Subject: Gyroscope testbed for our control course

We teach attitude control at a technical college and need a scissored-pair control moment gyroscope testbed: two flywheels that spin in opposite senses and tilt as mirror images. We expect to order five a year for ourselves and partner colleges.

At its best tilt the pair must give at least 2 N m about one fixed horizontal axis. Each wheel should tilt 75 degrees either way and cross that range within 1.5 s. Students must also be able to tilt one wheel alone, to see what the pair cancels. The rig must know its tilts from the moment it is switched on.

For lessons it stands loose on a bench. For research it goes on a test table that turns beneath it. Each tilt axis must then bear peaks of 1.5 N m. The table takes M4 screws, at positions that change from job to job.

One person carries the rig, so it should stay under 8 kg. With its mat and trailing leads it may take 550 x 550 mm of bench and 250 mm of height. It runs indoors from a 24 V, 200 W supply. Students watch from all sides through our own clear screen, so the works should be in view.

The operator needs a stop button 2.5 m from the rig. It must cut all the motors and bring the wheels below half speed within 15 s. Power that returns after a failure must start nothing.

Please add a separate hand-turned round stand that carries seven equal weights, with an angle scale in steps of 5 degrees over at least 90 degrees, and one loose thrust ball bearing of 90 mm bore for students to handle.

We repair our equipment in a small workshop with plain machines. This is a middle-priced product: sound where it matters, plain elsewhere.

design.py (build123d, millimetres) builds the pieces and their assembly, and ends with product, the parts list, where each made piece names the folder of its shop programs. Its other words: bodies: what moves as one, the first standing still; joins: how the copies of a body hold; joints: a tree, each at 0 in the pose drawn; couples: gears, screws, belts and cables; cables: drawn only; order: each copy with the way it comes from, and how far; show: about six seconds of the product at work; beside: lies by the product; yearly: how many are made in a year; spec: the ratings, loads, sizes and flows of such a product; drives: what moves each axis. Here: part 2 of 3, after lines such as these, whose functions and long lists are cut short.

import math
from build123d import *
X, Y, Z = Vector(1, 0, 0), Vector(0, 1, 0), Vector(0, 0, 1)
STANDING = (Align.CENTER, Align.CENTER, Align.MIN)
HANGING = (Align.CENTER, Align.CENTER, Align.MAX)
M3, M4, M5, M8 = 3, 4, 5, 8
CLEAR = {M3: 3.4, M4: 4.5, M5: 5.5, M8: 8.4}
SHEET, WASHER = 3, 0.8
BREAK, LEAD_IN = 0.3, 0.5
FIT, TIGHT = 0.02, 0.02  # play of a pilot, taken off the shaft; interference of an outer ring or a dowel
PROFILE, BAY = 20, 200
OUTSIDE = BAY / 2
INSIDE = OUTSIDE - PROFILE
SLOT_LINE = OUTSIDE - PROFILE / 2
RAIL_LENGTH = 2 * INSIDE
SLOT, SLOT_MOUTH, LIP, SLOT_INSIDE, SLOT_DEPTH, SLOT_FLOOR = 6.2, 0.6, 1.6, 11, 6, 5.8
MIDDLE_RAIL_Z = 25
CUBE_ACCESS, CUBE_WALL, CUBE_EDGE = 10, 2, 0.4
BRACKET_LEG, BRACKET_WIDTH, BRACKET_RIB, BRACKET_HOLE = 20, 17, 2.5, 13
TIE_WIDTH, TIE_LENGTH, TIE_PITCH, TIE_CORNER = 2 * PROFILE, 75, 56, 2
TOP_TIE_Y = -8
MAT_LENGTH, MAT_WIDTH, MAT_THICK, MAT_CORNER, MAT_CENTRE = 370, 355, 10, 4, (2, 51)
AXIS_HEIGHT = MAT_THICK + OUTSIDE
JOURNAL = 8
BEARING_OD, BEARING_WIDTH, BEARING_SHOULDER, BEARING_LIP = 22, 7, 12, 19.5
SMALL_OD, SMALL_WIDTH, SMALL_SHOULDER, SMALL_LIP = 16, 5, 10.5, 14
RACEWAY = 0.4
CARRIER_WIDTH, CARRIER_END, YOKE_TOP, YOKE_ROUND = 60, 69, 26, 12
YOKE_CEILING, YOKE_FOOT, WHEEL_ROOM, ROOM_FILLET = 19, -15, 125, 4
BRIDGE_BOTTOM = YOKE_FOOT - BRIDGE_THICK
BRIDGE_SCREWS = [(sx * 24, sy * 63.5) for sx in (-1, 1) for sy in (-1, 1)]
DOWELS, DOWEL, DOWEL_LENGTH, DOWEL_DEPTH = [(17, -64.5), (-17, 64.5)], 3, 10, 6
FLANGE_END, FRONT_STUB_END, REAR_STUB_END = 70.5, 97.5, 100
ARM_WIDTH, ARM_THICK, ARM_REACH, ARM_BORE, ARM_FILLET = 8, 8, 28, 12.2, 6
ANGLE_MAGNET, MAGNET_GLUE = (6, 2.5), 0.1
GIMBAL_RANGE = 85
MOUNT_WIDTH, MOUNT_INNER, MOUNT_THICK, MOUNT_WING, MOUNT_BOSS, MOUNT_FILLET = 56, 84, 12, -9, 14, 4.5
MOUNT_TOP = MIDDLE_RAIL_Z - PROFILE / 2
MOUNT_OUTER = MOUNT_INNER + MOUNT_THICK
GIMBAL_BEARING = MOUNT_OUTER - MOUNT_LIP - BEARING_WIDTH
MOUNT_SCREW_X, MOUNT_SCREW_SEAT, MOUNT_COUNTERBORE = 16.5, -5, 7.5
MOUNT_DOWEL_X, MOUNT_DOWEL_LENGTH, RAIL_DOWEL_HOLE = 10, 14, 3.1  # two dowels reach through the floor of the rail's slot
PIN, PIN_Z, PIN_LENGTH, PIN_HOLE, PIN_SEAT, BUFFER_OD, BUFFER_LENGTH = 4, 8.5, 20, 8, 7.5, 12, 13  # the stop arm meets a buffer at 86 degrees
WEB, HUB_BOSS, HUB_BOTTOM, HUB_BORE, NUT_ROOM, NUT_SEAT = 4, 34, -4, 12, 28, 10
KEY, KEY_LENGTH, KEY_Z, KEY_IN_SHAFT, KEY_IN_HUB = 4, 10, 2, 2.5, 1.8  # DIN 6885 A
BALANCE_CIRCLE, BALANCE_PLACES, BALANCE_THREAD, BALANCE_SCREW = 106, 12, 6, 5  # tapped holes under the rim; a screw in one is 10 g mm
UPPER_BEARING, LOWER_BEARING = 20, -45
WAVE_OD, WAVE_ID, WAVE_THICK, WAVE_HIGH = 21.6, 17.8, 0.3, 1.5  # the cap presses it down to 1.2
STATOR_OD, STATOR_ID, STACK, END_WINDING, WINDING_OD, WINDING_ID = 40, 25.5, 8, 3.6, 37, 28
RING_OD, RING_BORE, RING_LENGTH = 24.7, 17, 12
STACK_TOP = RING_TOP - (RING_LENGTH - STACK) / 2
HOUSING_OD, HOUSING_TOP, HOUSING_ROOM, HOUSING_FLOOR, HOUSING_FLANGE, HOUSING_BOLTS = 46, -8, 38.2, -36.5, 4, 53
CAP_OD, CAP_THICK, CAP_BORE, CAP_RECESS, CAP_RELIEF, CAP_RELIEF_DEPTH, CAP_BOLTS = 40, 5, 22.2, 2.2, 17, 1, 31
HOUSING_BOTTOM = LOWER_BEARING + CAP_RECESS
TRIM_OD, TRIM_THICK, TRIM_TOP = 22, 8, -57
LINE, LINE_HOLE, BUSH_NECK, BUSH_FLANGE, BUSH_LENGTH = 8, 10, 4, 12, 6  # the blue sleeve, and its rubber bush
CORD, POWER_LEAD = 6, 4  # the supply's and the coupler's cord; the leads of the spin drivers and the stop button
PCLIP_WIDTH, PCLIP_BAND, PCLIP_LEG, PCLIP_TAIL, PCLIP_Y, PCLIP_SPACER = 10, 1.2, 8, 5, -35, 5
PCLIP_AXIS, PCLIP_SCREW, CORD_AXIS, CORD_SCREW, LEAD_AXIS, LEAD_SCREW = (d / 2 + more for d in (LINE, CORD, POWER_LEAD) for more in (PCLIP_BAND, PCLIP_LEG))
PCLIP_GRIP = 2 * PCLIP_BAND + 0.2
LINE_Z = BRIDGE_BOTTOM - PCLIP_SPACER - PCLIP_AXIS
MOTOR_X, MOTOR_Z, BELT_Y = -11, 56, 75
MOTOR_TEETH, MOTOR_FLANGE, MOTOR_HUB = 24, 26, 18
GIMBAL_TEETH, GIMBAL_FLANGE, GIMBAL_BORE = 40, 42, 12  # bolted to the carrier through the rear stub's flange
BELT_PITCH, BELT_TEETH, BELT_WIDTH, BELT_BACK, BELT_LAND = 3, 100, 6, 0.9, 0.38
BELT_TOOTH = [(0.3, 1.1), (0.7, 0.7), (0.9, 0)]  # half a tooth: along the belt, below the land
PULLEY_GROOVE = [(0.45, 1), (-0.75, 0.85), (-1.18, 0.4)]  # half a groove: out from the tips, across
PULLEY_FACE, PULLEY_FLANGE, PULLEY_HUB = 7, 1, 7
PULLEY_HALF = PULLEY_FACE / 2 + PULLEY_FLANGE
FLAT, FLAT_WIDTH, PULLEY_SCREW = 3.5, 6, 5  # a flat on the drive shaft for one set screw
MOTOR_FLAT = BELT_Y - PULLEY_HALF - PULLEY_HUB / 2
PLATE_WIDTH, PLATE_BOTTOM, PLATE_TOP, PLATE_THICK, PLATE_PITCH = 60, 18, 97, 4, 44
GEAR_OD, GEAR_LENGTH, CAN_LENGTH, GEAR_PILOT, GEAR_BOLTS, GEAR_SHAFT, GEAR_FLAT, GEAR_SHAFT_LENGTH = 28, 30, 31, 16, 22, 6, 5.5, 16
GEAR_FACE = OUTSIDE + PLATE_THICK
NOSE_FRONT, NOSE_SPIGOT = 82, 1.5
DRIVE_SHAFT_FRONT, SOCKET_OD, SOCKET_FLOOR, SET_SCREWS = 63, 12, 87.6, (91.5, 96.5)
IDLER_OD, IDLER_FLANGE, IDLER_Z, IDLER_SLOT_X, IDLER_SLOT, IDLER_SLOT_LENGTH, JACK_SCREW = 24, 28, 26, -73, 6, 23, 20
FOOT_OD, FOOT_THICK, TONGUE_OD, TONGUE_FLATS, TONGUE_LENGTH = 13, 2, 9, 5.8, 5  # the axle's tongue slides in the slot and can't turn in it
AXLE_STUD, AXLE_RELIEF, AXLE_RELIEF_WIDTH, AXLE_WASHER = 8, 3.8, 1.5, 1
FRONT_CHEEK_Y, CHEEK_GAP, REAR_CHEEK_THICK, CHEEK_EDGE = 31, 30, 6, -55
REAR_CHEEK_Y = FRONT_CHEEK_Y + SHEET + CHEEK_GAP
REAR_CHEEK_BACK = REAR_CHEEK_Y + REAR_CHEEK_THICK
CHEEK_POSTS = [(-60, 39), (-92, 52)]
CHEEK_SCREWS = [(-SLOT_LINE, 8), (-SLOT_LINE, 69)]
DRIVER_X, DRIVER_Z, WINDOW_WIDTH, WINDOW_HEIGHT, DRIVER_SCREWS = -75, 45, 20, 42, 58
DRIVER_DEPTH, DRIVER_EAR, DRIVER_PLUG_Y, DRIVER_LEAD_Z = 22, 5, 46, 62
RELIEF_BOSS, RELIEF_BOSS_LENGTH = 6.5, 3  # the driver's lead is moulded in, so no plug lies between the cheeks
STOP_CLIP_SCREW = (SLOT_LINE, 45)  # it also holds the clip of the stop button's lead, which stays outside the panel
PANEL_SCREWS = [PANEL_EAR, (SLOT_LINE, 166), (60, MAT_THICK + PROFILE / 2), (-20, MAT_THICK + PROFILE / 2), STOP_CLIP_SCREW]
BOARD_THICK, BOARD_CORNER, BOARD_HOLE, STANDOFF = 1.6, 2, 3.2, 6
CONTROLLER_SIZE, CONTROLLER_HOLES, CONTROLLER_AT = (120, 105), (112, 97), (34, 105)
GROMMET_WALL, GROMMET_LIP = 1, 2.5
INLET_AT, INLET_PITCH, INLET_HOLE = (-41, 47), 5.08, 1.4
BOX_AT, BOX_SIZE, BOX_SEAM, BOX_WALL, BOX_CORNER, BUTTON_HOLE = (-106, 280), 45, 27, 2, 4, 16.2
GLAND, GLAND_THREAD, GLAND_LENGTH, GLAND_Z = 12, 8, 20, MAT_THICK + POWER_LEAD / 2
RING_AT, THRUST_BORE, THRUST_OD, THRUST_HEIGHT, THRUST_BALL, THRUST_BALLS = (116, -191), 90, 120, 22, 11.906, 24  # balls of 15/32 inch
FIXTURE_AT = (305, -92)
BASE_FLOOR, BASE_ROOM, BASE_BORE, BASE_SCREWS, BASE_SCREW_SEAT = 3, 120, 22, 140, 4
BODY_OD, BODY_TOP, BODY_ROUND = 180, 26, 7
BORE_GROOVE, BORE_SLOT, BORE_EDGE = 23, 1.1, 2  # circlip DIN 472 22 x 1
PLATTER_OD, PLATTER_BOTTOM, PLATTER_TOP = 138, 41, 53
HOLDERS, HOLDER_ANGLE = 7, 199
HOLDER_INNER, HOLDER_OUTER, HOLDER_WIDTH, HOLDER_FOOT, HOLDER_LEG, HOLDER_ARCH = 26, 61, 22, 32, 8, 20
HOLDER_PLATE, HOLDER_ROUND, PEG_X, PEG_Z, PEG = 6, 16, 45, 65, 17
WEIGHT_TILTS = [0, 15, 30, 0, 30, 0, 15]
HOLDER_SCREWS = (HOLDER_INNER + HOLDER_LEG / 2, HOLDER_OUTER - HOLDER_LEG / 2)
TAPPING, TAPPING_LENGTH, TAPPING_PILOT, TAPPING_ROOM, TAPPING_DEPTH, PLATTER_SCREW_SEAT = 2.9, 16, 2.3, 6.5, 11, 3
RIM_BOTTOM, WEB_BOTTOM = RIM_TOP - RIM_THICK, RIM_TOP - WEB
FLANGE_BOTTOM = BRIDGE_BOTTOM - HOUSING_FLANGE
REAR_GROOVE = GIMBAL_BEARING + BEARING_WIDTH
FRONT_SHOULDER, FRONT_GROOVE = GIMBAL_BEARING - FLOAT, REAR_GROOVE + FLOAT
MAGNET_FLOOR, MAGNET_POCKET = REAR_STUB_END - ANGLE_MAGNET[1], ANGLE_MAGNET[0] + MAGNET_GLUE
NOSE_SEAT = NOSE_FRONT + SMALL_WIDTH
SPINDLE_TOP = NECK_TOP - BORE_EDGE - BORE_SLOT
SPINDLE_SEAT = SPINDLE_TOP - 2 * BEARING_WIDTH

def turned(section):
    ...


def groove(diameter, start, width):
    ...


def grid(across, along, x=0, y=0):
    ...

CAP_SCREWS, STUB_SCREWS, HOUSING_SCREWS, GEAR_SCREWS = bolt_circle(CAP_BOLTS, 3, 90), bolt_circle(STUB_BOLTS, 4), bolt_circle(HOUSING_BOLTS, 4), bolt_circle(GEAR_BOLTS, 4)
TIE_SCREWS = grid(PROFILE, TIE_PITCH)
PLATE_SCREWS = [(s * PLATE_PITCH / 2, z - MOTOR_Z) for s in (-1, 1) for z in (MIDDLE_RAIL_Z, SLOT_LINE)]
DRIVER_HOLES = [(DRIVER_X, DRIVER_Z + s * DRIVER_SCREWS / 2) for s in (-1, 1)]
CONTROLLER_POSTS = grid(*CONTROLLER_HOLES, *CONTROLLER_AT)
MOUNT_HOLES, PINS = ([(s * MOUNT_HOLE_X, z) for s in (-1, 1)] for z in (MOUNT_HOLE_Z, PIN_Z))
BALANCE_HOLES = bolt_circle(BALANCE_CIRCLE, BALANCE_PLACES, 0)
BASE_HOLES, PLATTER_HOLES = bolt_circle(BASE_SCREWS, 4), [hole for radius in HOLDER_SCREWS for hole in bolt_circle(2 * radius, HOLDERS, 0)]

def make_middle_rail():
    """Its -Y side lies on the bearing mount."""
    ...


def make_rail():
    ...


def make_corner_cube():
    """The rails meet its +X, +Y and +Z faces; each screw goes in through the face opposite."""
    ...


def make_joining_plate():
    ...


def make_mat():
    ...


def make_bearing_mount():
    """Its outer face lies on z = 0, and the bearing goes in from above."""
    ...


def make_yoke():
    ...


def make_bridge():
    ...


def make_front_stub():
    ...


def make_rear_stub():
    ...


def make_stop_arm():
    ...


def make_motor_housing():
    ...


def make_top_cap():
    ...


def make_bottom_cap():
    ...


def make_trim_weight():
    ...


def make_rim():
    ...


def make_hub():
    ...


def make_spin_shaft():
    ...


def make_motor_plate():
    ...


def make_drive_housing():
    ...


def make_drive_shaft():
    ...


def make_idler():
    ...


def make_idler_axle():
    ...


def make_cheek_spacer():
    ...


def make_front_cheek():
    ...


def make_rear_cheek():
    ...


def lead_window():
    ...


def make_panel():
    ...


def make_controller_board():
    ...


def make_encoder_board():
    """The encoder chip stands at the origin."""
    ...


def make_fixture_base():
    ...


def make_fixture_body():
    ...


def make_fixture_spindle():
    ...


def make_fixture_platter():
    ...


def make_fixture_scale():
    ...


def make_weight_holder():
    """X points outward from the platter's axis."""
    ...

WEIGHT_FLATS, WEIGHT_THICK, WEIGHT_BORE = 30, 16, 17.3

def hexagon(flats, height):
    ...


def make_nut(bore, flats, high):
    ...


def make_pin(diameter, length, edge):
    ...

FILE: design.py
def make_bore_circlip():
    outer, lug, band, hole, gap = BORE_GROOVE / 2, 4.2, 2.5, 2, 5.1
    reach, across = outer - lug + hole, gap / 2 + hole
    turn = math.asin(across / reach)
    with BuildPart() as ring:
        with BuildSketch():
            Circle(outer + band)
            with Locations((0, -0.2 * band)):
                Circle(outer - 0.8 * band, mode=Mode.SUBTRACT)
            with Locations(Rotation(0, 0, math.degrees(turn))), Locations((-gap / 4, -outer)):
                Rectangle(2 * hole + gap / 2, 2 * lug)
            mirror(about=Plane.YZ)
            Circle(outer, mode=Mode.INTERSECT)
            Rectangle(gap, 2 * outer, align=(Align.CENTER, Align.MAX), mode=Mode.SUBTRACT)
            with Locations(*[(s * across, -reach * math.cos(turn)) for s in (-1, 1)]):
                Circle(hole / 2, mode=Mode.SUBTRACT)
        extrude(amount=1)
    return ring.part


def make_wave_washer():
    wave, turns = (WAVE_HIGH - WAVE_THICK) / 2, [math.radians(10 * k) for k in range(36)]
    rims = [Edge.make_spline([(d / 2 * math.cos(a), d / 2 * math.sin(a), wave + wave * math.cos(3 * a)) for a in turns], periodic=True) for d in (WAVE_ID, WAVE_OD)]
    with BuildPart() as washer:
        extrude(Face.make_surface_from_curves(*rims), amount=WAVE_THICK, dir=Z)
    return washer.part


def make_p_clip(cable):
    axis, screw = cable / 2 + PCLIP_BAND, cable / 2 + PCLIP_LEG
    loop, bend, upper, end = (cable + PCLIP_BAND) / 2, 1 + PCLIP_BAND / 2, PCLIP_GRIP - PCLIP_BAND / 2, screw + PCLIP_TAIL
    fall = math.degrees(math.asin((axis - upper - bend) / (loop + bend)))
    knee = (loop + bend) * math.cos(math.radians(fall))
    with BuildPart() as clip:
        with BuildLine(Plane.XZ) as path:
            Line((end, PCLIP_BAND / 2), (0, PCLIP_BAND / 2))
            CenterArc((0, axis), loop, -90, -270 - fall)
            CenterArc((knee, upper + bend), bend, 180 - fall, 90 + fall)
            Line((knee, upper), (end, upper))
        with BuildSketch(Plane((end, 0, PCLIP_BAND / 2), x_dir=Y, z_dir=-X)):
            Rectangle(PCLIP_WIDTH, PCLIP_BAND)
        sweep(path=path.line)
        with Locations((screw, 0)):
            Hole(2.2)
        fillet(clip.edges().filter_by(Axis.Z).group_by(Axis.X)[-1], 0.4 * PCLIP_WIDTH)
    return clip.part


def make_grommet():
    """A U-section strip that lines the panel's window."""
    with BuildPart() as grommet:
        with BuildSketch(Plane.XY.offset(-GROMMET_WALL)):
            offset(lead_window(), GROMMET_LIP)
            offset(lead_window(), -GROMMET_WALL, mode=Mode.SUBTRACT)
        extrude(amount=SHEET + 2 * GROMMET_WALL)
        fillet(grommet.edges().filter_by(Plane.XY), BREAK)
        with BuildSketch():
            offset(lead_window(), 2 * GROMMET_LIP)
            add(lead_window(), mode=Mode.SUBTRACT)
        extrude(amount=SHEET, mode=Mode.SUBTRACT)
    return grommet.part


def make_cable_bush():
    """Its neck is a little larger than the hole, and its flange seats at z = 0."""
    neck, flange = LINE_HOLE + 0.2, BUSH_LENGTH - BUSH_NECK
    with BuildPart() as bush:
        revolve(turned([(LINE, -BUSH_NECK), (neck, -BUSH_NECK, BREAK), (neck, 0), (BUSH_FLANGE, 0), (BUSH_FLANGE, flange, LEAD_IN), (LINE, flange)]), Axis.Z)
    return bush.part


# ---------------------------------------------------------------- bought bearings

def make_inner_ring(outside, width):
    with BuildPart() as ring:
        revolve(turned([(JOURNAL, 0, BREAK), (outside, 0), (outside, width), (JOURNAL, width, BREAK)]), Axis.Z)
        with Locations((0, 0, width / 2)):
            Torus(outside / 2 + width / 4 - RACEWAY, width / 4, mode=Mode.SUBTRACT)
    return ring.part


def make_outer_ring(inside, land, outside, width):
    """With its row of balls, which runs in the inner ring's raceway, and its two shields, set back from the faces."""
    with BuildPart() as ring:
        revolve(turned([(inside, BREAK), (land, BREAK), (land, 0), (outside, 0, BREAK), (outside, width, BREAK), (land, width), (land, width - BREAK), (inside, width - BREAK)]), Axis.Z)
        with Locations((0, 0, width / 2)):
            Torus(inside / 2 - 0.1 + width / 4 - RACEWAY, width / 4 - FIT)
    return ring.part


ALIGNING_PITCH, ALIGNING_BALL, ALIGNING_ROWS, ALIGNING_INNER, ALIGNING_OUTER = 15, 3.175, (2, 5), 12.8, 17.6  # bearing 108: balls of 1/8 inch


def make_aligning_inner_ring():
    with BuildPart() as ring:
        revolve(turned([(JOURNAL, 0, BREAK), (ALIGNING_INNER, 0), (ALIGNING_INNER, BEARING_WIDTH), (JOURNAL, BEARING_WIDTH, BREAK)]), Axis.Z)
        with Locations(*[(0, 0, z) for z in ALIGNING_ROWS]):
            Torus(ALIGNING_PITCH / 2, ALIGNING_BALL / 2 + FIT, mode=Mode.SUBTRACT)
    return ring.part


def make_aligning_outer_ring():
    """With its two rows of balls, which may swing 3 degrees in it."""
    with BuildPart() as ring:
        revolve(turned([(ALIGNING_OUTER, 0), (BEARING_OD, 0, BREAK), (BEARING_OD, BEARING_WIDTH, BREAK), (ALIGNING_OUTER, BEARING_WIDTH)]), Axis.Z)
        with Locations(*[(0, 0, z) for z in ALIGNING_ROWS]):
            Torus(ALIGNING_PITCH / 2, ALIGNING_BALL / 2)
    return ring.part


def make_thrust_washer(bore, outside):
    with BuildPart() as washer:
        Cylinder(outside / 2, (THRUST_HEIGHT - 0.55 * THRUST_BALL) / 2, align=STANDING)
        Hole(bore / 2)
        fillet(washer.edges().filter_by(GeomType.CIRCLE).group_by(Axis.Z)[0], 1)
        with Locations((0, 0, THRUST_HEIGHT / 2 + 0.02 * THRUST_BALL - FIT)):
            Torus((THRUST_BORE + THRUST_OD) / 4, 0.52 * THRUST_BALL, mode=Mode.SUBTRACT)
    return washer.part


def make_thrust_balls():
    pitch = (THRUST_BORE + THRUST_OD) / 4
    with BuildPart() as cage:
        Cylinder(pitch + 0.58 * THRUST_BALL, 0.35 * THRUST_BALL)
        Hole(pitch - 0.58 * THRUST_BALL)
        with PolarLocations(pitch, THRUST_BALLS):
            Sphere(THRUST_BALL / 2)
    return cage.part


# ---------------------------------------------------------------- bought drive parts

def pitch_radius(teeth):
    return teeth * BELT_PITCH / (2 * math.pi)


def belt_wraps(idler_x):
    """Anticlockwise, for each wheel: centre, pitch radius, the angles at which the belt meets and leaves it, and the free run that follows."""
    wheels = [(Vector(0, 0), pitch_radius(GIMBAL_TEETH)), (Vector(MOTOR_X, MOTOR_Z), pitch_radius(MOTOR_TEETH)), (Vector(idler_x, IDLER_Z), IDLER_OD / 2 + BELT_LAND + BELT_TOOTH[0][1])]
    runs = []
    for (a, ra), (b, rb) in zip(wheels, wheels[1:] + wheels[:1]):
        step = b - a
        runs.append((math.atan2(step.Y, step.X) - math.acos((ra - rb) / step.length), math.sqrt(step.length ** 2 - (ra - rb) ** 2)))
    return [(*wheels[k], runs[k - 1][0], runs[k - 1][0] + (runs[k][0] - runs[k - 1][0]) % math.tau, runs[k][1]) for k in range(len(wheels))]


def taut_idler():
    """Where in its slot the idler draws the belt tight."""
    x = IDLER_SLOT_X
    for _ in range(12):
        x += (sum(r * (off - on) + run for _, r, on, off, run in belt_wraps(x)) - BELT_TEETH * BELT_PITCH) / 2
    return x


IDLER_X = taut_idler()
WRAPS = belt_wraps(IDLER_X)
FIRST_TOOTH = -WRAPS[0][1] * WRAPS[0][2] % BELT_PITCH  # the teeth mesh with a gimbal pulley that has a groove along X


def spoke(angle):
    return Vector(math.cos(angle), math.sin(angle))


def on_belt(along, out):
    along %= BELT_TEETH * BELT_PITCH
    for centre, radius, on, off, run in WRAPS:
        if along <= radius * (off - on):
            return centre + spoke(on + along / radius) * (radius + out)
        along -= radius * (off - on)
        if along <= run + 1e-3:
            return centre + spoke(off) * (radius + out) + spoke(off + math.pi / 2) * along
        along -= run


def motor_phase():
    """Degrees from the motor pulley's first set screw to the next groove that a tooth of the belt lies in."""
    _, radius, on, off, run = WRAPS[0]
    return -math.degrees(WRAPS[1][2] + (FIRST_TOOTH - radius * (off - on) - run) % BELT_PITCH / WRAPS[1][1]) % (360 / MOTOR_TEETH)


def make_belt():
    tooth = [(-u, depth) for u, depth in reversed(BELT_TOOTH)] + BELT_TOOTH
    with BuildPart() as belt:
        with BuildSketch():
            with BuildLine():
                arcs = [CenterArc(centre, radius + BELT_BACK, math.degrees(on), math.degrees(off - on)) for centre, radius, on, off, _ in WRAPS]
                for k, arc in enumerate(arcs):
                    Line(arcs[k - 1] @ 1, arc @ 0)
            make_face()
            Polygon(*[on_belt(FIRST_TOOTH + k * BELT_PITCH + u, -BELT_LAND - depth) for k in range(BELT_TEETH) for u, depth in tooth], align=None, mode=Mode.SUBTRACT)
        extrude(amount=BELT_WIDTH / 2, both=True)
    return belt.part


def make_toothed_wheel(teeth, flange, phase=0):
    tips = pitch_radius(teeth) - BELT_LAND
    with BuildPart() as wheel:
        with BuildSketch(Plane.XY.offset(PULLEY_FLANGE)):
            Circle(tips)
            with PolarLocations(tips, teeth, phase):
                Polygon(*PULLEY_GROOVE, *[(out, -across) for out, across in reversed(PULLEY_GROOVE)], align=None, mode=Mode.SUBTRACT)
        extrude(amount=PULLEY_FACE)
        with Locations((0, 0, 0), (0, 0, PULLEY_FLANGE + PULLEY_FACE)):
            Cylinder(flange / 2, PULLEY_FLANGE, align=STANDING)
    return wheel.part


def make_motor_pulley():
    wheel = make_toothed_wheel(MOTOR_TEETH, MOTOR_FLANGE, motor_phase())
    with BuildPart() as pulley:
        Cylinder(MOTOR_HUB / 2, PULLEY_HUB, align=STANDING)
        with Locations((0, 0, PULLEY_HUB)):
            add(wheel)
        Hole(JOURNAL / 2)
        chamfer(pulley.faces().sort_by(Axis.Z)[0].edges() + pulley.faces().sort_by(Axis.Z)[-1].inner_wires()[0].edges(), BREAK)
        with Locations(*[Plane(way * MOTOR_HUB / 2 + Z * PULLEY_HUB / 2, z_dir=way) for way in (X, Y)]):
            Hole(M4 / 2, MOTOR_HUB / 2)
    return pulley.part


def make_gimbal_pulley():
    with BuildPart() as pulley:
        add(make_toothed_wheel(GIMBAL_TEETH, GIMBAL_FLANGE))
        Hole(GIMBAL_BORE / 2)
        chamfer([e for e in pulley.edges().filter_by(GeomType.CIRCLE) if abs(e.radius - GIMBAL_BORE / 2) < FIT], BREAK)
        with Locations(*STUB_SCREWS):
            Hole(CLEAR[M3] / 2)
    return pulley.part


def make_gearbox():
    with BuildPart() as box:
        revolve(turned([(0, -GEAR_LENGTH), (GEAR_OD, -GEAR_LENGTH, BREAK), (GEAR_OD, 0, BREAK), (GEAR_PILOT, 0), (GEAR_PILOT, 2, BREAK), (GEAR_SHAFT + 0.2, 2), (GEAR_SHAFT + 0.2, -5), (0, -5)]), Axis.Z)
        for joint in (-6, 2 - GEAR_LENGTH):
            revolve(groove(GEAR_OD - 0.8, joint, 0.5), Axis.Z, mode=Mode.SUBTRACT)
        with Locations(*GEAR_SCREWS):
            Hole(M3 / 2, 5)
    return box.part


def make_gear_motor_can():
    with BuildPart() as can:
        with Locations((0, 0, -GEAR_LENGTH)):
            Cylinder(GEAR_OD / 2 - 0.15, CAN_LENGTH, align=HANGING)
        fillet(can.edges().group_by(Axis.Z)[0], 1.5)
        with Locations((0, 0, -GEAR_LENGTH - CAN_LENGTH)):
            Cylinder(4.5, 2, align=HANGING)
            with GridLocations(TERMINAL_PITCH, 0, 2, 1):
                Box(0.5, 2.5, 6, align=HANGING)  # terminals
    return can.part


def make_gear_motor_shaft():
    with BuildPart() as shaft:
        revolve(turned([(0, -5), (GEAR_SHAFT, -5), (GEAR_SHAFT, GEAR_SHAFT_LENGTH, 0.4), (0, GEAR_SHAFT_LENGTH)]), Axis.Z)
        with Locations((GEAR_FLAT, 0, GEAR_SHAFT_LENGTH)):
            Box(GEAR_SHAFT, GEAR_SHAFT, 12, align=HANGING, mode=Mode.SUBTRACT)
    return shaft.part


def make_stator_stack():
    with BuildPart() as stack:
        Cylinder(STATOR_OD / 2, STACK, align=STANDING)
        Hole(STATOR_ID / 2)
        with PolarLocations(STATOR_ID / 2, 12):
            Box(2.4, 1.2, STACK, align=STANDING, mode=Mode.SUBTRACT)
    return stack.part


def make_stator_windings():
    with BuildPart() as windings:
        for root, tip in ((0, -END_WINDING), (STACK, STACK + END_WINDING)):
            revolve(turned([(WINDING_ID, root), (WINDING_OD, root), (WINDING_OD, tip, 1), (WINDING_ID, tip, 1)]), Axis.Z)
            with Locations((0, 0, tip)), PolarLocations((WINDING_ID + WINDING_OD) / 4, 12):
                Box(7, 0.8, 1.5 * END_WINDING, mode=Mode.SUBTRACT)  # between the coils
    return windings.part


WIRE_CIRCLE, HALL_PINS, HALL_CABLE, PHASE_WIRE, PHASE_ROOT, PHASE_ANGLES = (WINDING_ID + WINDING_OD) / 2, 2.5, 2, 1.2, 15, (165, 195, 225)


def make_hall_board():
    """Three Hall sensors on a half ring over the windings, and the roots of the three phase leads."""
    middle = WIRE_CIRCLE / 2
    with BuildPart() as board:
        with BuildSketch(Plane.XY.offset(STACK + END_WINDING)):
            Circle(middle + 2)
            Circle(STATOR_ID / 2 + 0.4, mode=Mode.SUBTRACT)
            Rectangle(STATOR_OD, STATOR_OD, align=(Align.MAX, Align.CENTER), mode=Mode.SUBTRACT)
        extrude(amount=1.2)
        with Locations((0, 0, STACK + 0.2)), PolarLocations(STATOR_ID / 2 + 0.65, 3, -17, 51):
            Box(1, 2.8, END_WINDING + 0.8, align=STANDING)
        with Locations((middle, 0, STACK + END_WINDING)), GridLocations(0, 1.4, 1, 5):
            Box(1.2, 1.2, HALL_PINS, align=STANDING)
        with Locations((0, 0, STACK + END_WINDING)), Locations(*[spoke(math.radians(angle)) * middle for angle in PHASE_ANGLES]):
            Cylinder(PHASE_WIRE / 2, PHASE_ROOT, align=STANDING)
    return board.part


def make_magnet_ring():
    with BuildPart() as ring:
        with Locations((0, 0, STACK / 2)):
            Cylinder(RING_OD / 2, RING_LENGTH)
            Hole(RING_BORE / 2)
            with PolarLocations(RING_OD / 2, 14):
                Box(4.2, 0.5, RING_LENGTH, mode=Mode.SUBTRACT)  # between the magnets
    return ring.part


# ---------------------------------------------------------------- bought electrics

IMU_SIZE, IMU_THICK, PAD_THICK = 20, 8, 3
NOTICE_SIZE = (36, 44, 0.5)  # it lies between the screws of the top joining plate
INLET_HEIGHT, INLET_ENTRY, INLET_NOSE = 20, 15, 8
COUPLER_SIZE, COUPLER_AT = (15, 36, 12), (-36, -20)
SUPPLY_PLUG_SIZE, SUPPLY_PLUG_AT = (12, 26, 8), (-230, 245)
MARKER_X, MARKER_LENGTH, MARKER_DEPTH = -108, 30, 2
BUTTON_RISE, BUTTON_COLLAR, BUTTON_BARREL, BUTTON_DEEP, BUTTON_TABS, BUTTON_TRAVEL, TAB_PITCH = 20.6, 5, 9.5, 28, 6, 4, (8.8, 13.3)
THIN_LEAD, CORE_WIRE, SOCKET_AXIS, TERMINAL_PITCH = 2.5, 1, 2.5, 18


def make_spin_driver():
    """Its two ears lie on z = 0, and its case stands up through the cheek's window."""
    with BuildPart() as driver:
        with BuildSketch(Plane.XY.offset(SHEET + LEAD_IN)):
            RectangleRounded(WINDOW_WIDTH - LEAD_IN, WINDOW_HEIGHT - LEAD_IN, 1.5)
        extrude(amount=-DRIVER_DEPTH)
        with BuildSketch():
            SlotCenterToCenter(DRIVER_SCREWS, 8, rotation=90)
        extrude(amount=-DRIVER_EAR)
        with GridLocations(0, DRIVER_SCREWS, 1, 2):
            Hole(M3 / 2)
        with Locations(Plane(((LEAD_IN - WINDOW_WIDTH) / 2, DRIVER_LEAD_Z - DRIVER_Z, FRONT_CHEEK_Y + SHEET - DRIVER_PLUG_Y), z_dir=-X)):
            Cylinder(RELIEF_BOSS / 2, RELIEF_BOSS_LENGTH, align=STANDING)
    return driver.part


def make_block(length, width, height, corner):
    with BuildPart() as block:
        with BuildSketch():
            RectangleRounded(length, width, corner)
        extrude(amount=height)
    return block.part


def make_inlet():
    with BuildPart() as inlet:
        Box(2 * INLET_PITCH + 2, 8.6, INLET_HEIGHT / 2, align=STANDING)
        with BuildSketch(Plane.YZ):
            Polygon((-INLET_NOSE, INLET_HEIGHT / 2), (4.3, INLET_HEIGHT / 2), (4.3, INLET_HEIGHT - 6), (-2, INLET_HEIGHT), (-INLET_NOSE, INLET_HEIGHT), align=None)
        extrude(amount=INLET_PITCH, both=True)
        with GridLocations(INLET_PITCH, 0, 2, 1):
            Cylinder(0.5, BOARD_THICK + 2, align=HANGING)
            with Locations((0, -5, INLET_HEIGHT)):
                Hole(1.7, 2)  # clamp screws
    return inlet.part


def make_box_base():
    with BuildPart() as base:
        add(make_block(BOX_SIZE, BOX_SIZE, BOX_SEAM, BOX_CORNER))
        offset(amount=-BOX_WALL, openings=base.faces().sort_by(Axis.Z)[-1])
        with Locations(Plane((0, -BOX_SIZE / 2, GLAND_Z), z_dir=-Y)):
            Hole(GLAND / 2, GLAND_THREAD)
    return base.part


def make_box_lid():
    with BuildPart() as lid:
        add(make_block(BOX_SIZE, BOX_SIZE, BOX_SIZE - BOX_SEAM, BOX_CORNER))
        offset(amount=-BOX_WALL, openings=lid.faces().sort_by(Axis.Z)[0])
        fillet(lid.edges().group_by(Axis.Z)[-1], 1.5)
        Hole(BUTTON_HOLE / 2)
        with Locations((0, 0, BOX_SIZE - BOX_SEAM)), GridLocations(BOX_SIZE - 11, BOX_SIZE - 11, 2, 2):
            Hole(2.5, 0.8)  # sunk lid screws
    return lid.part


def make_box_gland():
    with BuildPart() as gland:
        revolve(turned([(0, -GLAND_THREAD), (GLAND, -GLAND_THREAD, LEAD_IN), (GLAND, 8), (14, 8), (14, GLAND_LENGTH, 3), (0, GLAND_LENGTH)]), Axis.Z)
        for start, length in ((0, 3.5), (6, 8)):
            extrude(hexagon(15, start), amount=length)
        Hole(POWER_LEAD / 2)
    return gland.part


def make_button_body():
    with BuildPart() as body:
        revolve(turned([(0, -BUTTON_BARREL), (16, -BUTTON_BARREL), (16, 0), (20, 0), (20, BUTTON_COLLAR, 1), (13.3, BUTTON_COLLAR), (13.3, 0), (0, 0)]), Axis.Z)
    return body.part


def make_button_head():
    with BuildPart() as head:
        with Locations((0, 0, BUTTON_RISE)):
            Cylinder(14.5, 11, align=HANGING)
            fillet(head.edges().group_by(Axis.Z)[-1], 6)
            fillet(head.edges().group_by(Axis.Z)[0], 1.5)
            Cylinder(6.55, BUTTON_RISE - BUTTON_TRAVEL, align=HANGING)
    return head.part


def make_button_nut():
    with BuildPart() as nut:
        with BuildSketch(Plane.XY.offset(-BOX_WALL)):
            Circle(10)
            with PolarLocations(10, 12):
                Circle(1, mode=Mode.SUBTRACT)
            Circle(8, mode=Mode.SUBTRACT)
        extrude(amount=-4)
    return nut.part


def make_button_contacts():
    with BuildPart() as contacts:
        with BuildSketch(Plane.XY.offset(-BUTTON_BARREL)):
            RectangleRounded(20, 20, 2)
        extrude(amount=-6)
        with Locations((0, 0, -BUTTON_DEEP)):
            with GridLocations(TAB_PITCH[0], 0, 2, 1):
                Box(8.5, 17.8, BUTTON_DEEP - BUTTON_BARREL - 6, align=STANDING)
            with GridLocations(*TAB_PITCH, 2, 2):
                Box(2.8, 0.5, BUTTON_TABS, align=HANGING)
    return contacts.part


# ---------------------------------------------------------------- where each copy goes, and in which order

PLACES, BODIES, JOINS, JOINTS, COUPLES, DRIVES, ORDER = {}, {"frame": []}, [], [], [], [], []
SIDES = {"left": Vector(-OUTSIDE, 0, AXIS_HEIGHT), "right": Vector(OUTSIDE, 0, AXIS_HEIGHT)}
ORIGIN = Vector(0, 0, 0)


def place(piece, at, up=Z, along=None, body="frame"):
    """Adds a copy with its z axis along up and its x axis along along, and gives its name."""
    PLACES.setdefault(piece, []).append(Plane(at, x_dir=along or (X if abs(up.X) < 0.5 else Y), z_dir=up).location)
    BODIES.setdefault(body, []).append(f"{piece}-{len(PLACES[piece])}")
    return BODIES[body][-1]


def put(copies, way=None, travel=40):
    step = {"put": copies if isinstance(copies, list) else [copies]}
    return {**step, "from": way, "travel": travel} if way else step


def group(name, steps):
    ORDER.append({"group": name, "steps": steps})
    return "@" + name


def bearing(kind, at, up, inner, outer):
    return [place(f"{kind} inner ring", at, up, body=inner), place(f"{kind} outer ring", at, up, body=outer)]


def slotted(name, piece, centre, along, nuts=()):
    """A rail with its slot nuts, long ends away from its middle; each nut is given by its point on the rail's face and that face's normal."""
    nuts = [*nuts, *[(at, out) for at, out in RIG_NUTS if (at - out * PROFILE / 2 - centre).cross(along).length < 0.01 and (at - centre).length < RAIL_LENGTH / 2]]
    steps = [put(rail := place(piece, centre, along))]
    if nuts:
        steps.append(put([place("Slot nut", at - out * LIP, out, along * math.copysign(1, (at - centre).dot(along))) for at, out in nuts], along, RAIL_LENGTH + PROFILE))
    return group(name, steps) if nuts else rail


def pulley_screws(at, up, flat, body):
    """One on the flat and one a quarter turn on."""
    return [put(place("Set screw M4x5", at + way * (tip + PULLEY_SCREW), way, Y, body), way) for way, tip in ((flat, FLAT), (up.cross(flat), JOURNAL / 2))]


def build_gimbal(side, centre):
    gimbal, rotor = f"{side} gimbal", f"{side} rotor"

    def on(x, y, z):
        return centre + Vector(x, y, z)

    def screws(piece, points, z, up, body=gimbal):
        return put([place(piece, on(x, y, z), up, body=body) for x, y in points], up)

    def stub_screws(piece, y, up):
        return put([place(piece, on(x, y, z), up, body=gimbal) for x, z in STUB_SCREWS], up)

    hub, rim, shaft = (place(piece, centre, body=rotor) for piece in ("Hub", "Rim", "Spin shaft"))
    key = place("Key", on(HUB_BORE / 2 - KEY_IN_SHAFT, 0, KEY_Z), X, Z, rotor)
    ring = place("Magnet ring", on(0, 0, STACK_TOP), -Z, body=rotor)
    lower, upper = (bearing("608", on(0, 0, z), Z, rotor, gimbal) for z in (LOWER_BEARING, UPPER_BEARING))
    wheel = group(f"{side} wheel", [put(hub), put(rim, -Z)])
    spinning = group(rotor, [
        put(shaft), put(key, X), put(wheel, Z), put(place("Hub nut", on(0, 0, NUT_SEAT), body=rotor), Z), put(ring, -Z),
        put(lower, -Z), put(upper, Z),  # each is pressed on by its inner ring, with the shaft standing on its other end
        # The finished rotor is balanced in its own bearings to G2.5, 3.5 g mm, by the places and lengths of two screws; they are drawn opposite
        screws("Set screw M3x5", BALANCE_HOLES[::BALANCE_PLACES // 2], RIM_BOTTOM, -Z, rotor)])

    housing = place("Motor housing", centre, body=gimbal)
    stator = [place(piece, on(0, 0, STACK_TOP), -Z, -Y, gimbal) for piece in ("Stator stack", "Stator windings", "Hall board")]
    bridge = place("Bridge", on(0, 0, BRIDGE_BOTTOM), body=gimbal)
    bush = place("Cable bush", on(0, -HOUSING_OD / 2, LINE_Z), -Y, body=gimbal)
    below = group(f"{side} stator", [put(housing), put(bush, -Y), put(stator, Z), put(bridge, Z), screws("Cap screw M3x10", HOUSING_SCREWS, FLANGE_BOTTOM, -Z)])

    yoke = place("Yoke", centre, body=gimbal)
    dowels = [place("Dowel", on(x, y, YOKE_FOOT - DOWEL_LENGTH / 2), body=gimbal) for x, y in DOWELS]
    rear_stub = place("Rear stub", centre, Y, body=gimbal)
    angle_magnet = place("Angle magnet", on(0, MAGNET_FLOOR, 0), Y, body=gimbal)
    pulley = place("Gimbal pulley", on(0, BELT_Y + PULLEY_HALF, 0), -Y, X, gimbal)
    clip_seat = BRIDGE_BOTTOM - PCLIP_SPACER
    steps = [
        put(yoke), put(place("Top cap", on(0, 0, YOKE_TOP), body=gimbal), Z), screws("Sunk screw M3x10", CAP_SCREWS, YOKE_TOP + CAP_THICK, Z),
        # From here the yoke lies on its back: the rotor stands in its upper bearing, and the housing slides down over the lower one
        put(dowels, -Z), put(place("Wave washer", on(0, 0, UPPER_BEARING + BEARING_WIDTH), body=gimbal), -Z, 50),
        put(spinning, -Z, 70), put(below, -Z, 70), screws("Cap screw M4x16", BRIDGE_SCREWS, BRIDGE_BOTTOM, -Z),
        put(place("Bottom cap", on(0, 0, HOUSING_BOTTOM), -Z, body=gimbal), -Z), screws("Sunk screw M3x10", [(x, -y) for x, y in CAP_SCREWS], HOUSING_BOTTOM - CAP_THICK, -Z),
        put(place("Trim weight", on(0, 0, TRIM_TOP), -Z, body=gimbal), -Z), put(place("Trim nut", on(0, 0, TRIM_TOP - TRIM_THICK), -Z, body=gimbal), -Z),
        put(place("Clip spacer", on(PCLIP_SCREW, PCLIP_Y, clip_seat), body=gimbal), -Z), put(place("P-clip 8", on(0, PCLIP_Y, clip_seat), -Z, body=gimbal), -Z),
        screws("Button screw M4x12", [(PCLIP_SCREW, PCLIP_Y)], clip_seat - PCLIP_GRIP, -Z),
        put(place("Front stub", centre, -Y, body=gimbal), -Y), put(place("Stop arm", on(0, -FLANGE_END, 0), -Y, -X, gimbal), -Y), stub_screws("Cap screw M3x16", -FLANGE_END - ARM_THICK, -Y),
        put(rear_stub, Y), put(angle_magnet, Y), put(pulley, Y), stub_screws("Cap screw M3x18", BELT_Y + PULLEY_HALF, Y),
    ]
    for end, out, clip in (("front", -Y, FRONT_GROOVE), ("rear", Y, REAR_GROOVE)):
        mount = place("Bearing mount", centre + out * MOUNT_OUTER, -out, X * out.Y)
        rings = bearing("108", centre + out * GIMBAL_BEARING, out, gimbal, "frame")
        pegs = [place("Mount dowel", on(s * MOUNT_DOWEL_X, out.Y * SLOT_LINE, MOUNT_TOP - DOWEL_LENGTH / 2)) for s in (-1, 1)]
        JOINS.extend([copy, mount, "press"] for copy in (rings[1], *pegs))
        fitting = [put(mount), put(pegs, Z), put(rings, -out)]
        if end == "front":
            feet = [on(x, -MOUNT_INNER, z) for x, z in PINS]
            pins, buffers = [place("Stop pin", at - Y * PIN_SEAT, Y) for at in feet], [place("Stop buffer", at, Y) for at in feet]
            fitting += [put(pins, Y), put(buffers, Y)]
            JOINS.extend(join for pin, buffer in zip(pins, buffers) for join in ([pin, mount, "press"], [buffer, pin, "press"]))
        steps += [put(group(f"{side} {end} mount", fitting), out), put(place("Circlip", centre + out * clip, out, body=gimbal), out)]
    JOINS.append([rim, hub, "press"])  # shrunk on at 200 C
    JOINS.extend([[hub, shaft, "press"], [ring, shaft, "glue"], [stator[0], housing, "glue"], [bush, housing, "press"], [lower[0], shaft, "press"], [upper[0], shaft, "press"],
                  [angle_magnet, rear_stub, "glue"], *[[dowel, yoke, "press"] for dowel in dowels]])
    JOINTS.extend([{"name": gimbal, "type": "hinge", "on": "frame", "moves": gimbal, "at": centre, "axis": Y, "range": [-GIMBAL_RANGE, GIMBAL_RANGE]},
                   {"name": rotor, "type": "hinge", "on": gimbal, "moves": rotor, "at": centre, "axis": Z}])
    DRIVES.append({"joint": rotor, "by": [stator[0], ring], "rated": 0.1, "peak": 0.1, "speed": 30000, "brake": False})  # the driver allows no more than the rated 2.7 A and 5,000 rpm
    return group(gimbal, steps), pulley

def build_drive(side, centre, gimbal_pulley):
    """Gear motor, belt and idler, with the cheeks that also carry the spin driver."""
    drive, idler, axis = f"{side} drive pulley", f"{side} idler", centre + Vector(MOTOR_X, 0, MOTOR_Z)

    def on(x, y, z):
        return centre + Vector(x, y, z)

    motor = [place(piece, axis + Y * GEAR_FACE, -Y) for piece in ("Gearbox", "Gear motor")] + [place("Gear motor shaft", axis + Y * GEAR_FACE, -Y, X, drive)]
    housing, rings = place("Drive housing", axis, Y), bearing("688", axis + Y * NOSE_FRONT, Y, drive, "frame")
    pulley = place("Motor pulley", axis + Y * (BELT_Y - PULLEY_HALF - PULLEY_HUB), Y, X, drive)
    shaft = place("Drive shaft", axis, Y, X, drive)
    nose = group(f"{side} drive housing", [put(housing), put(group(f"{side} drive shaft", [put(shaft), put(rings, -Y)]), -Y)])
    gearing = group(f"{side} drive", [
        put(place("Motor plate", axis + Y * GEAR_FACE, -Y)), put(nose, -Y), put(motor, Y), put([place("Button screw M3x25", axis + Vector(x, NOSE_FRONT, z), -Y) for x, z in GEAR_SCREWS], -Y),
        put([place("Set screw M3x3", axis + Vector(GEAR_FLAT - GEAR_SHAFT / 2 + M3, y), X, Y, drive) for y in SET_SCREWS], X), put(pulley, -Y), *pulley_screws(axis + Y * MOTOR_FLAT, Y, X, drive)])

    pivot = on(IDLER_X, BELT_Y, IDLER_Z)
    wheel, idler_rings = place("Idler", pivot, Y, body=idler), bearing("688", pivot - Y * SMALL_WIDTH / 2, Y, "frame", idler)
    face = FRONT_CHEEK_Y + SHEET
    cheek, spacers = place("Rear cheek", on(0, REAR_CHEEK_BACK, 0), -Y), [place("Cheek spacer", on(x, INSIDE, z), -Y) for x, z in CHEEK_SCREWS]
    axle = group(f"{side} axle", [put(place("Idler axle", pivot, Y)), put(group(idler, [put(wheel), put(idler_rings, Y)]), Y), put(place("Circlip", pivot + Y * SMALL_WIDTH / 2, Y), Y)])
    edge = on(CHEEK_EDGE, REAR_CHEEK_Y + REAR_CHEEK_THICK / 2, IDLER_Z)
    jack = group(f"{side} jack screw", [put(place("Cap screw M3x20", edge + X * (IDLER_X + TONGUE_OD / 2 + JACK_SCREW - CHEEK_EDGE), X)), put(place("Jack nut", edge, X, Z), -X)])
    tensioner = group(f"{side} tensioner", [
        put(cheek), put(spacers, Y), put(axle, Y), put(place("Washer M5", on(IDLER_X, REAR_CHEEK_Y, IDLER_Z), -Y), -Y), put(place("Axle nut", on(IDLER_X, REAR_CHEEK_Y - AXLE_WASHER, IDLER_Z), -Y), -Y),
        put(jack, X),  # it pushes on the tongue to set 50 N in the belt; a spanner then tightens the axle's nut and the jack's own from below
        put([place("Standoff M3x30", on(x, REAR_CHEEK_Y, z), -Y) for x, z in CHEEK_POSTS], -Y)])
    driver = group(f"{side} driver", [put(place("Front cheek", on(0, face, 0), -Y)), put(place("Spin driver", on(DRIVER_X, face, DRIVER_Z), -Y), Y),
                                      put([place("Button screw M3x8", on(x, FRONT_CHEEK_Y, z), -Y) for x, z in DRIVER_HOLES], -Y)])
    belt = place("Belt", on(0, BELT_Y, 0), -Y)
    JOINS.extend([[rings[0], shaft, "press"], [idler_rings[1], wheel, "press"], *[[spacer, cheek, "press"] for spacer in spacers]])
    JOINTS.extend([{"name": drive, "type": "hinge", "on": "frame", "moves": drive, "at": axis + Y * NOSE_SEAT, "axis": Y},
                   {"name": idler, "type": "hinge", "on": "frame", "moves": idler, "at": pivot, "axis": Y}])
    COUPLES.extend({"follows": joint, "drive": f"{side} gimbal", "between": [copy, gimbal_pulley], "belt": belt} for joint, copy in ((drive, pulley), (idler, wheel)))
    DRIVES.append({"joint": f"{side} gimbal", "by": [motor[0], motor[2]], "rated": 0.95, "peak": 1.7, "speed": 200, "brake": False})
    lower, upper = ([put([place(piece, axis + Vector(x, y, z), Y) for x, z in PLATE_SCREWS[row::2]], Y) for piece, y in (("Washer M4", GEAR_FACE), ("Button screw M4x10", GEAR_FACE + WASHER))] for row in (0, 1))
    return belt, upper, [
        put(gearing, Y, 70), *lower, {"put": [tensioner], "path": [-Y * PROFILE, -X * 80]},
        *[put([place(piece, on(x, y, z), -Y) for x, z in CHEEK_SCREWS], -Y) for piece, y in (("Washer M4", REAR_CHEEK_Y), ("Cap screw M4x22", REAR_CHEEK_Y - WASHER))],
        put(driver, Z, 100), put([place("Button screw M3x8", on(x, FRONT_CHEEK_Y, z), -Y) for x, z in CHEEK_POSTS], -Y)]


LOOM_CLIPS = {"left": [-65, 45], "right": [-65]}  # x in the bay
# Where the four cables that lie on the table are gripped before their plugs
LINE_GRIP = Vector(PROFILE - BAY + PCLIP_AXIS, SLOT_LINE, 68)
SUPPLY_GRIP = Vector(PROFILE / 2 - BAY - CORD_SCREW, OUTSIDE + CORD_AXIS, 56)
COUPLER_GRIP = Vector(-PROFILE / 2, DRIVER_PLUG_Y, MAT_THICK + PROFILE + CORD_AXIS)
STOP_GRIP = Vector(-BAY - SHEET - LEAD_AXIS, *STOP_CLIP_SCREW) - Z * LEAD_SCREW
# The right driver's lead rises at a slant through a clip to the top rear rail's slot
TOP_CLIP_X, TOP_CLIP_SLANT = -28, math.radians(30)
TOP_LEG, TOP_WAY = Vector(math.sin(TOP_CLIP_SLANT), 0, math.cos(TOP_CLIP_SLANT)) * LEAD_SCREW, Vector(-math.cos(TOP_CLIP_SLANT), 0, math.sin(TOP_CLIP_SLANT))
TOP_GRIP = Vector(TOP_CLIP_X, INSIDE - LEAD_AXIS, AXIS_HEIGHT + SLOT_LINE) - TOP_LEG
GRIPS = [("P-clip 8", LINE_GRIP - X * PCLIP_AXIS, X, Z * PCLIP_SCREW), ("P-clip 6", SUPPLY_GRIP - Y * CORD_AXIS, Y, X * CORD_SCREW), ("P-clip 6", COUPLER_GRIP - Z * CORD_AXIS, Z, Y * CORD_SCREW),
         ("P-clip 4", TOP_GRIP + Y * LEAD_AXIS, -Y, TOP_LEG)]  # clip, foot, out from the rail, on to the screw
RIG_NUTS = [(foot + leg, out) for _, foot, out, leg in GRIPS] + [(Vector(-BAY, y, z), -X) for y, z in PANEL_SCREWS]


def build_side(side, centre, out):
    """Front or rear of a bay: two posts and the middle rail between them. All four are screwed up on the same gauge block, which sets the rail's height over the posts' feet."""
    name, inner = f"{side} {'rear' if out == Y else 'front'}", 1 if side == "left" else -1
    line, face = centre + out * SLOT_LINE, centre + out * OUTSIDE
    under = line + Z * MOUNT_TOP
    nuts = [(under + X * s * x, -Z) for s in (-1, 1) for x in (MOUNT_SCREW_X, INSIDE - BRACKET_HOLE)]
    if out == Y:
        nuts += [(face + Vector(x, 0, MIDDLE_RAIL_Z), Y) for x in (MOTOR_X - PLATE_PITCH / 2, MOTOR_X + PLATE_PITCH / 2, *LOOM_CLIPS[side])]
    steps = [put(slotted(f"{name} middle rail", "Middle rail", line + Z * MIDDLE_RAIL_Z, X, nuts)),
             put([place("Corner bracket", under + X * s * INSIDE, Y * -s, X * -s) for s in (-1, 1)], -Z),
             put([place("Button screw M4x8", under + X * s * (INSIDE - BRACKET_HOLE) - Z * SHEET, -Z) for s in (-1, 1)], -Z)]
    for s in (-1, 1):
        foot = under + X * s * INSIDE - Z * BRACKET_HOLE
        nuts = [(foot, X * -s)]
        if s == inner:
            nuts += [(face + X * s * SLOT_LINE + Z * k * TIE_PITCH / 2, out) for k in (-1, 1)]
        if out == Y and s < 0:
            nuts += [(centre + Vector(x, INSIDE, z), -Y) for x, z in CHEEK_SCREWS]
        steps += [put(slotted(f"{name} post {(s + 3) // 2}", "Rail", line + X * s * SLOT_LINE, Z, nuts), X * s), put(place("Button screw M4x8", foot - X * s * SHEET, X * -s), X * -s)]
    return group(name, steps), put([place("Cap screw M4x25", line + Vector(s * MOUNT_SCREW_X, 0, MOUNT_SCREW_SEAT), -Z) for s in (-1, 1)], -Z)


def build_square(side, centre, up):
    """Top or bottom of a bay: four rails and four cubes."""
    name, level, inner = f"{side} {'top' if up == Z else 'bottom'}", centre + up * SLOT_LINE, 1 if side == "left" else -1
    seat, ends = INSIDE + CUBE_WALL, []
    for sx in (-1, 1):
        nuts = []
        if up == Z and sx == inner:
            nuts = [(centre + Vector(sx * SLOT_LINE, TOP_TIE_Y + k * TIE_PITCH / 2, OUTSIDE), Z) for k in (-1, 1)]
        steps = [put(slotted(f"{name} cross rail {(sx + 3) // 2}", "Rail", level + X * sx * SLOT_LINE, Y, nuts))]
        for sy in (-1, 1):
            first = X * -sx if sx * sy * up.Z < 0 else Y * -sy
            steps += [put(place("Corner cube", level + Vector(sx, sy) * SLOT_LINE, -up, first), Y * sy), put(place("Button screw M5x12", level + Vector(sx * SLOT_LINE, sy * seat), Y * sy), Y * sy)]
        ends.append(group(f"{name} end {(sx + 3) // 2}", steps))
    nuts = [(centre + Vector(MOTOR_X + s * PLATE_PITCH / 2, OUTSIDE, SLOT_LINE), Y) for s in (-1, 1)] if up == Z else []
    steps = [put(ends[0]), put(place("Rail", level - Y * SLOT_LINE, X), X), put(slotted(f"{name} rear rail", "Rail", level + Y * SLOT_LINE, X, nuts), X), put(ends[1], X)]
    steps += [put([place("Button screw M5x12", level + Vector(sx * seat, sy * SLOT_LINE), X * sx) for sy in (-1, 1)], X * sx) for sx in (-1, 1)]
    return [put(group(name, steps), up), put([place("Button screw M5x12", centre + Vector(x, y) + up * seat, up) for x, y in grid(2 * SLOT_LINE, 2 * SLOT_LINE)], up)]


def build_bay(side, centre):
    gimbal, pulley = build_gimbal(side, centre)
    belt, top_screws, drive = build_drive(side, centre, pulley)
    (front, front_screws), (rear, rear_screws) = (build_side(side, centre, out) for out in (-Y, Y))
    posts = [centre + Vector(x, MOUNT_OUTER, z) for x, z in MOUNT_HOLES]
    encoder = [put([place("Standoff M3x6", at, Y) for at in posts], Y), put(place("Encoder board", centre + Y * (MOUNT_OUTER + STANDOFF + BOARD_THICK), -Y), Y),
               put([place("Button screw M3x5", at + Y * (STANDOFF + BOARD_THICK), Y) for at in posts], Y)]
    clips = [centre + Vector(x, OUTSIDE, MIDDLE_RAIL_Z) for x in LOOM_CLIPS[side]]
    loom = [put([place("P-clip 8", at - Z * PCLIP_SCREW, Y, Z) for at in clips], Y), put([place("Button screw M4x8", at + Y * PCLIP_GRIP, Y) for at in clips], Y)]
    return group(f"{side} bay", [put(gimbal), put(belt, Y), put(front, Z, 140), front_screws, put(rear, Z, 200), rear_screws,
                                 *build_square(side, centre, -Z), *drive, *build_square(side, centre, Z), *top_screws, *encoder, *loom])


PANEL_FACE = -BAY - SHEET
BOARD_CENTRE = Vector(PANEL_FACE - STANDOFF, *CONTROLLER_AT)


def on_board(x, y, height):
    return BOARD_CENTRE + Vector(-BOARD_THICK - height, -x, y)


def build_panel():
    board, inlet = place("Controller board", BOARD_CENTRE, -X, -Y), place("Supply terminal", on_board(*INLET_AT, 0), -X, -Y)
    JOINS.append([inlet, board, "solder"])
    panel = group("panel", [
        put(place("Panel", X * PANEL_FACE, X, Y)), put(place("Grommet", X * PANEL_FACE, X, Y), -X),
        put([place("Standoff M3x6", Vector(PANEL_FACE, y, z), -X) for y, z in CONTROLLER_POSTS], -X),
        put(group("controller", [put(board), put(inlet, -X)]), -X), put([place("Button screw M3x5", Vector(BOARD_CENTRE.X - BOARD_THICK, y, z), -X) for y, z in CONTROLLER_POSTS], -X)])
    return [put(panel, -X, 60),  # the left driver's plug is fed through the window; all leads are plugged in from outside afterwards
            put([place("Button screw M4x8", Vector(PANEL_FACE, *screw), -X) for screw in PANEL_SCREWS if screw != STOP_CLIP_SCREW], -X),
            put(place("P-clip 4", STOP_GRIP + X * LEAD_AXIS, -X, Z), -X, 15), put(place("Button screw M4x10", Vector(PANEL_FACE - PCLIP_GRIP, *STOP_CLIP_SCREW), -X), -X, 15)]


BUTTON_AT, GLAND_AT = Vector(*BOX_AT, BOX_SIZE), Vector(BOX_AT[0], BOX_AT[1] - BOX_SIZE / 2, GLAND_Z)


def build_stop_box():
    JOINTS.append({"name": "stop button", "type": "slide", "on": "frame", "moves": "stop button", "at": BUTTON_AT + Z * BUTTON_RISE, "axis": -Z, "range": [0, BUTTON_TRAVEL]})
    return [place("Stop box base", Vector(*BOX_AT)), place("Stop box lid", Vector(*BOX_AT, BOX_SEAM)), place("Stop box gland", GLAND_AT, -Y),
            *[place(f"Stop button {part}", BUTTON_AT) for part in ("body", "nut", "contacts")], place("Stop button head", BUTTON_AT, body="stop button")]


def build_fixture():
    centre = Vector(*FIXTURE_AT)
    body, scale = place("Fixture body", centre), place("Fixture scale", centre + Z * BODY_TOP)
    rings = [bearing("608", centre + Z * (SPINDLE_TOP - k * BEARING_WIDTH), Z, "platter", "frame") for k in (2, 1)]
    ways = [spoke(math.radians(HOLDER_ANGLE + 360 * k / HOLDERS)) for k in range(HOLDERS)]
    platter, spindle = place("Fixture platter", centre, Z, ways[0], "platter"), place("Fixture spindle", centre, body="platter")
    steps = [put(platter), put(spindle, -Z)]
    for k, way in enumerate(ways):
        across, tilt = Z.cross(way), math.radians(WEIGHT_TILTS[k])
        holder = place("Weight holder", centre + Z * PLATTER_TOP, Z, way, "platter")
        weight = place("Test weight", centre + way * PEG_X + across * (HOLDER_PLATE - HOLDER_WIDTH / 2) + Z * (PLATTER_TOP + PEG_Z), across, way * math.cos(tilt) + Z * math.sin(tilt), "platter")
        JOINS.append([weight, holder, "glue"])
        steps.append(put(group(f"holder {k + 1}", [put(holder), put(weight, across)]), Z, 90))
    steps.append(put([place("Tapping screw", centre + way * r + Z * (PLATTER_BOTTOM + PLATTER_SCREW_SEAT), -Z, body="platter") for way in ways for r in HOLDER_SCREWS], -Z))
    JOINS.extend([[scale, body, "glue"], [spindle, platter, "press"], *[[pair[1], body, "press"] for pair in rings]])
    JOINTS.append({"name": "platter", "type": "hinge", "on": "frame", "moves": "platter", "at": centre + Z * SPINDLE_TOP, "axis": Z})  # turned by hand
    return group("fixture", [
        put(body), put(scale, Z), *[put(pair, Z) for pair in rings], put(place("Bore circlip", centre + Z * SPINDLE_TOP), Z), put(group("platter", steps), Z),
        put(place("Spindle nut", centre + Z * SPINDLE_SEAT, -Z, body="platter"), -Z),
        put(place("Fixture base", centre), -Z), put([place("Tapping screw", centre + Vector(x, y, BASE_SCREW_SEAT), -Z) for x, y in BASE_HOLES], -Z)])


MARKER_AT = Vector(MARKER_X, INSIDE + MARKER_DEPTH, AXIS_HEIGHT + SLOT_LINE)
IMU_AT = Vector(0, OUTSIDE + SHEET, AXIS_HEIGHT - 4)


def build_rig():
    left, right = (build_bay(side, centre) for side, centre in SIDES.items())
    steps = [put(left), put(right, X)]
    for at, out, along in ((Vector(0, -OUTSIDE, AXIS_HEIGHT), -Y, Z), (Vector(0, TOP_TIE_Y, AXIS_HEIGHT + OUTSIDE), Z, Y), (Vector(0, OUTSIDE, AXIS_HEIGHT), Y, Z)):
        plate = place("Joining plate", at, out)
        steps += [put(plate, out), put([place("Button screw M4x8", at + X * x + along * y + out * SHEET, out) for x, y in TIE_SCREWS], out)]
    for clip, foot, out, leg in GRIPS:
        steps += [put(place(clip, foot, out, leg), out, 15), put(place("Button screw M4x8", foot + leg + out * PCLIP_GRIP, out), out, 15)]
    pad, imu = place("Sensor pad", IMU_AT, Y), place("Inertial sensor", IMU_AT + Y * PAD_THICK, Y)
    notice = place("Notice", Vector(0, TOP_TIE_Y, AXIS_HEIGHT + OUTSIDE + SHEET))
    rig = group("rig", [*steps, put(notice, Z), put(pad, Y), put(imu, Y), *build_panel(), put(place("Cable marker", MARKER_AT, X), -Y, 10)])
    mat, coupler = place("Mat", Vector(*MAT_CENTRE)), place("Line coupler", Vector(*COUPLER_AT, MAT_THICK))
    JOINS.extend([[notice, "Joining plate-2", "glue"], [pad, plate, "glue"], [imu, pad, "glue"], [coupler, mat, "rests"]])
    ring = Vector(*RING_AT)
    thrust = [place("Housing washer", ring), place("Thrust balls", ring + Z * THRUST_HEIGHT / 2), place("Shaft washer", ring + Z * THRUST_HEIGHT, -Z)]
    fixture = build_fixture()
    ORDER.extend([put(mat), put(coupler, Z), put(rig, Z, 60), put(place("Supply plug", Vector(*SUPPLY_PLUG_AT)), -X), put(build_stop_box(), Z), put(thrust, Z), put(fixture, Z)])


build_rig()

if __name__ == "__main__":
    def copies(piece, shape):
        return [location * shape for location in PLACES[piece]]

    assembly = Compound(children=[
        *copies("Rail", make_rail()),  # Rail
        *copies("Middle rail", make_middle_rail()),  # Middle rail
        *copies("Corner cube", make_corner_cube()),  # Corner cube
        *copies("Joining plate", make_joining_plate()),  # Joining plate
        *copies("Mat", make_mat()),  # Mat
        *copies("Bearing mount", make_bearing_mount()),  # Bearing mount
        *copies("Yoke", make_yoke()),  # Yoke
        *copies("Bridge", make_bridge()),  # Bridge
        *copies("Front stub", make_front_stub()),  # Front stub
        *copies("Rear stub", make_rear_stub()),  # Rear stub
        *copies("Stop arm", make_stop_arm()),  # Stop arm
        *copies("Motor housing", make_motor_housing()),  # Motor housing
        *copies("Top cap", make_top_cap()),  # Top cap
        *copies("Bottom cap", make_bottom_cap()),  # Bottom cap
        *copies("Trim weight", make_trim_weight()),  # Trim weight
        *copies("Rim", make_rim()),  # Rim
        *copies("Hub", make_hub()),  # Hub
        *copies("Spin shaft", make_spin_shaft()),  # Spin shaft
        *copies("Motor plate", make_motor_plate()),  # Motor plate
        *copies("Drive housing", make_drive_housing()),  # Drive housing
        *copies("Drive shaft", make_drive_shaft()),  # Drive shaft
        *copies("Idler", make_idler()),  # Idler
        *copies("Idler axle", make_idler_axle()),  # Idler axle
        *copies("Front cheek", make_front_cheek()),  # Front cheek
        *copies("Rear cheek", make_rear_cheek()),  # Rear cheek
        *copies("Cheek spacer", make_cheek_spacer()),  # Cheek spacer
        *copies("Panel", make_panel()),  # Panel
        *copies("Controller board", make_controller_board()),  # Controller board
        *copies("Encoder board", make_encoder_board()),  # Encoder board
        *copies("Fixture base", make_fixture_base()),  # Fixture base
        *copies("Fixture body", make_fixture_body()),  # Fixture body
        *copies("Fixture platter", make_fixture_platter()),  # Fixture platter
        *copies("Fixture scale", make_fixture_scale()),  # Fixture scale
        *copies("Weight holder", make_weight_holder()),  # Weight holder
        *copies("Fixture spindle", make_fixture_spindle()),  # Fixture spindle
        *copies("Test weight", make_nut(WEIGHT_BORE, WEIGHT_FLATS, WEIGHT_THICK)),  # Test weight
        *copies("Housing washer", make_thrust_washer(THRUST_BORE + 2, THRUST_OD)),  # Housing washer
        *copies("Shaft washer", make_thrust_washer(THRUST_BORE, THRUST_OD - 0.2)),  # Shaft washer
        *copies("Thrust balls", make_thrust_balls()),  # Thrust balls
        *copies("608 inner ring", make_inner_ring(12.5, BEARING_WIDTH)),  # 608 inner ring
        *copies("608 outer ring", make_outer_ring(12.7, 18.4, BEARING_OD, BEARING_WIDTH)),  # 608 outer ring
        *copies("108 inner ring", make_aligning_inner_ring()),  # 108 inner ring
        *copies("108 outer ring", make_aligning_outer_ring()),  # 108 outer ring
        *copies("688 inner ring", make_inner_ring(10.6, SMALL_WIDTH)),  # 688 inner ring
        *copies("688 outer ring", make_outer_ring(10.8, 14.2, SMALL_OD, SMALL_WIDTH)),  # 688 outer ring
        *copies("Stator stack", make_stator_stack()),  # Stator stack
        *copies("Stator windings", make_stator_windings()),  # Stator windings
        *copies("Hall board", make_hall_board()),  # Hall board
        *copies("Magnet ring", make_magnet_ring()),  # Magnet ring
        *copies("Gearbox", make_gearbox()),  # Gearbox
        *copies("Gear motor", make_gear_motor_can()),  # Gear motor
        *copies("Gear motor shaft", make_gear_motor_shaft()),  # Gear motor shaft
        *copies("Motor pulley", make_motor_pulley()),  # Motor pulley
        *copies("Gimbal pulley", make_gimbal_pulley()),  # Gimbal pulley
        *copies("Belt", make_belt()),  # Belt
        *copies("Spin driver", make_spin_driver()),  # Spin driver
        *copies("Angle magnet", make_pin(*ANGLE_MAGNET, 0.2)),  # Angle magnet
        *copies("Inertial sensor", make_block(IMU_SIZE, IMU_SIZE, IMU_THICK, 2)),  # Inertial sensor
        *copies("Sensor pad", make_block(IMU_SIZE, IMU_SIZE, PAD_THICK, 2)),  # Sensor pad
        *copies("Notice", make_block(*NOTICE_SIZE, 2)),  # Notice
        *copies("Supply terminal", make_inlet()),  # Supply terminal
        *copies("Supply plug", make_block(*SUPPLY_PLUG_SIZE, 3)),  # Supply plug
        *copies("Line coupler", make_block(*COUPLER_SIZE, 3)),  # Line coupler
        *copies("Stop box base", make_box_base()),  # Stop box base
        *copies("Stop box lid", make_box_lid()),  # Stop box lid
        *copies("Stop box gland", make_box_gland()),  # Stop box gland
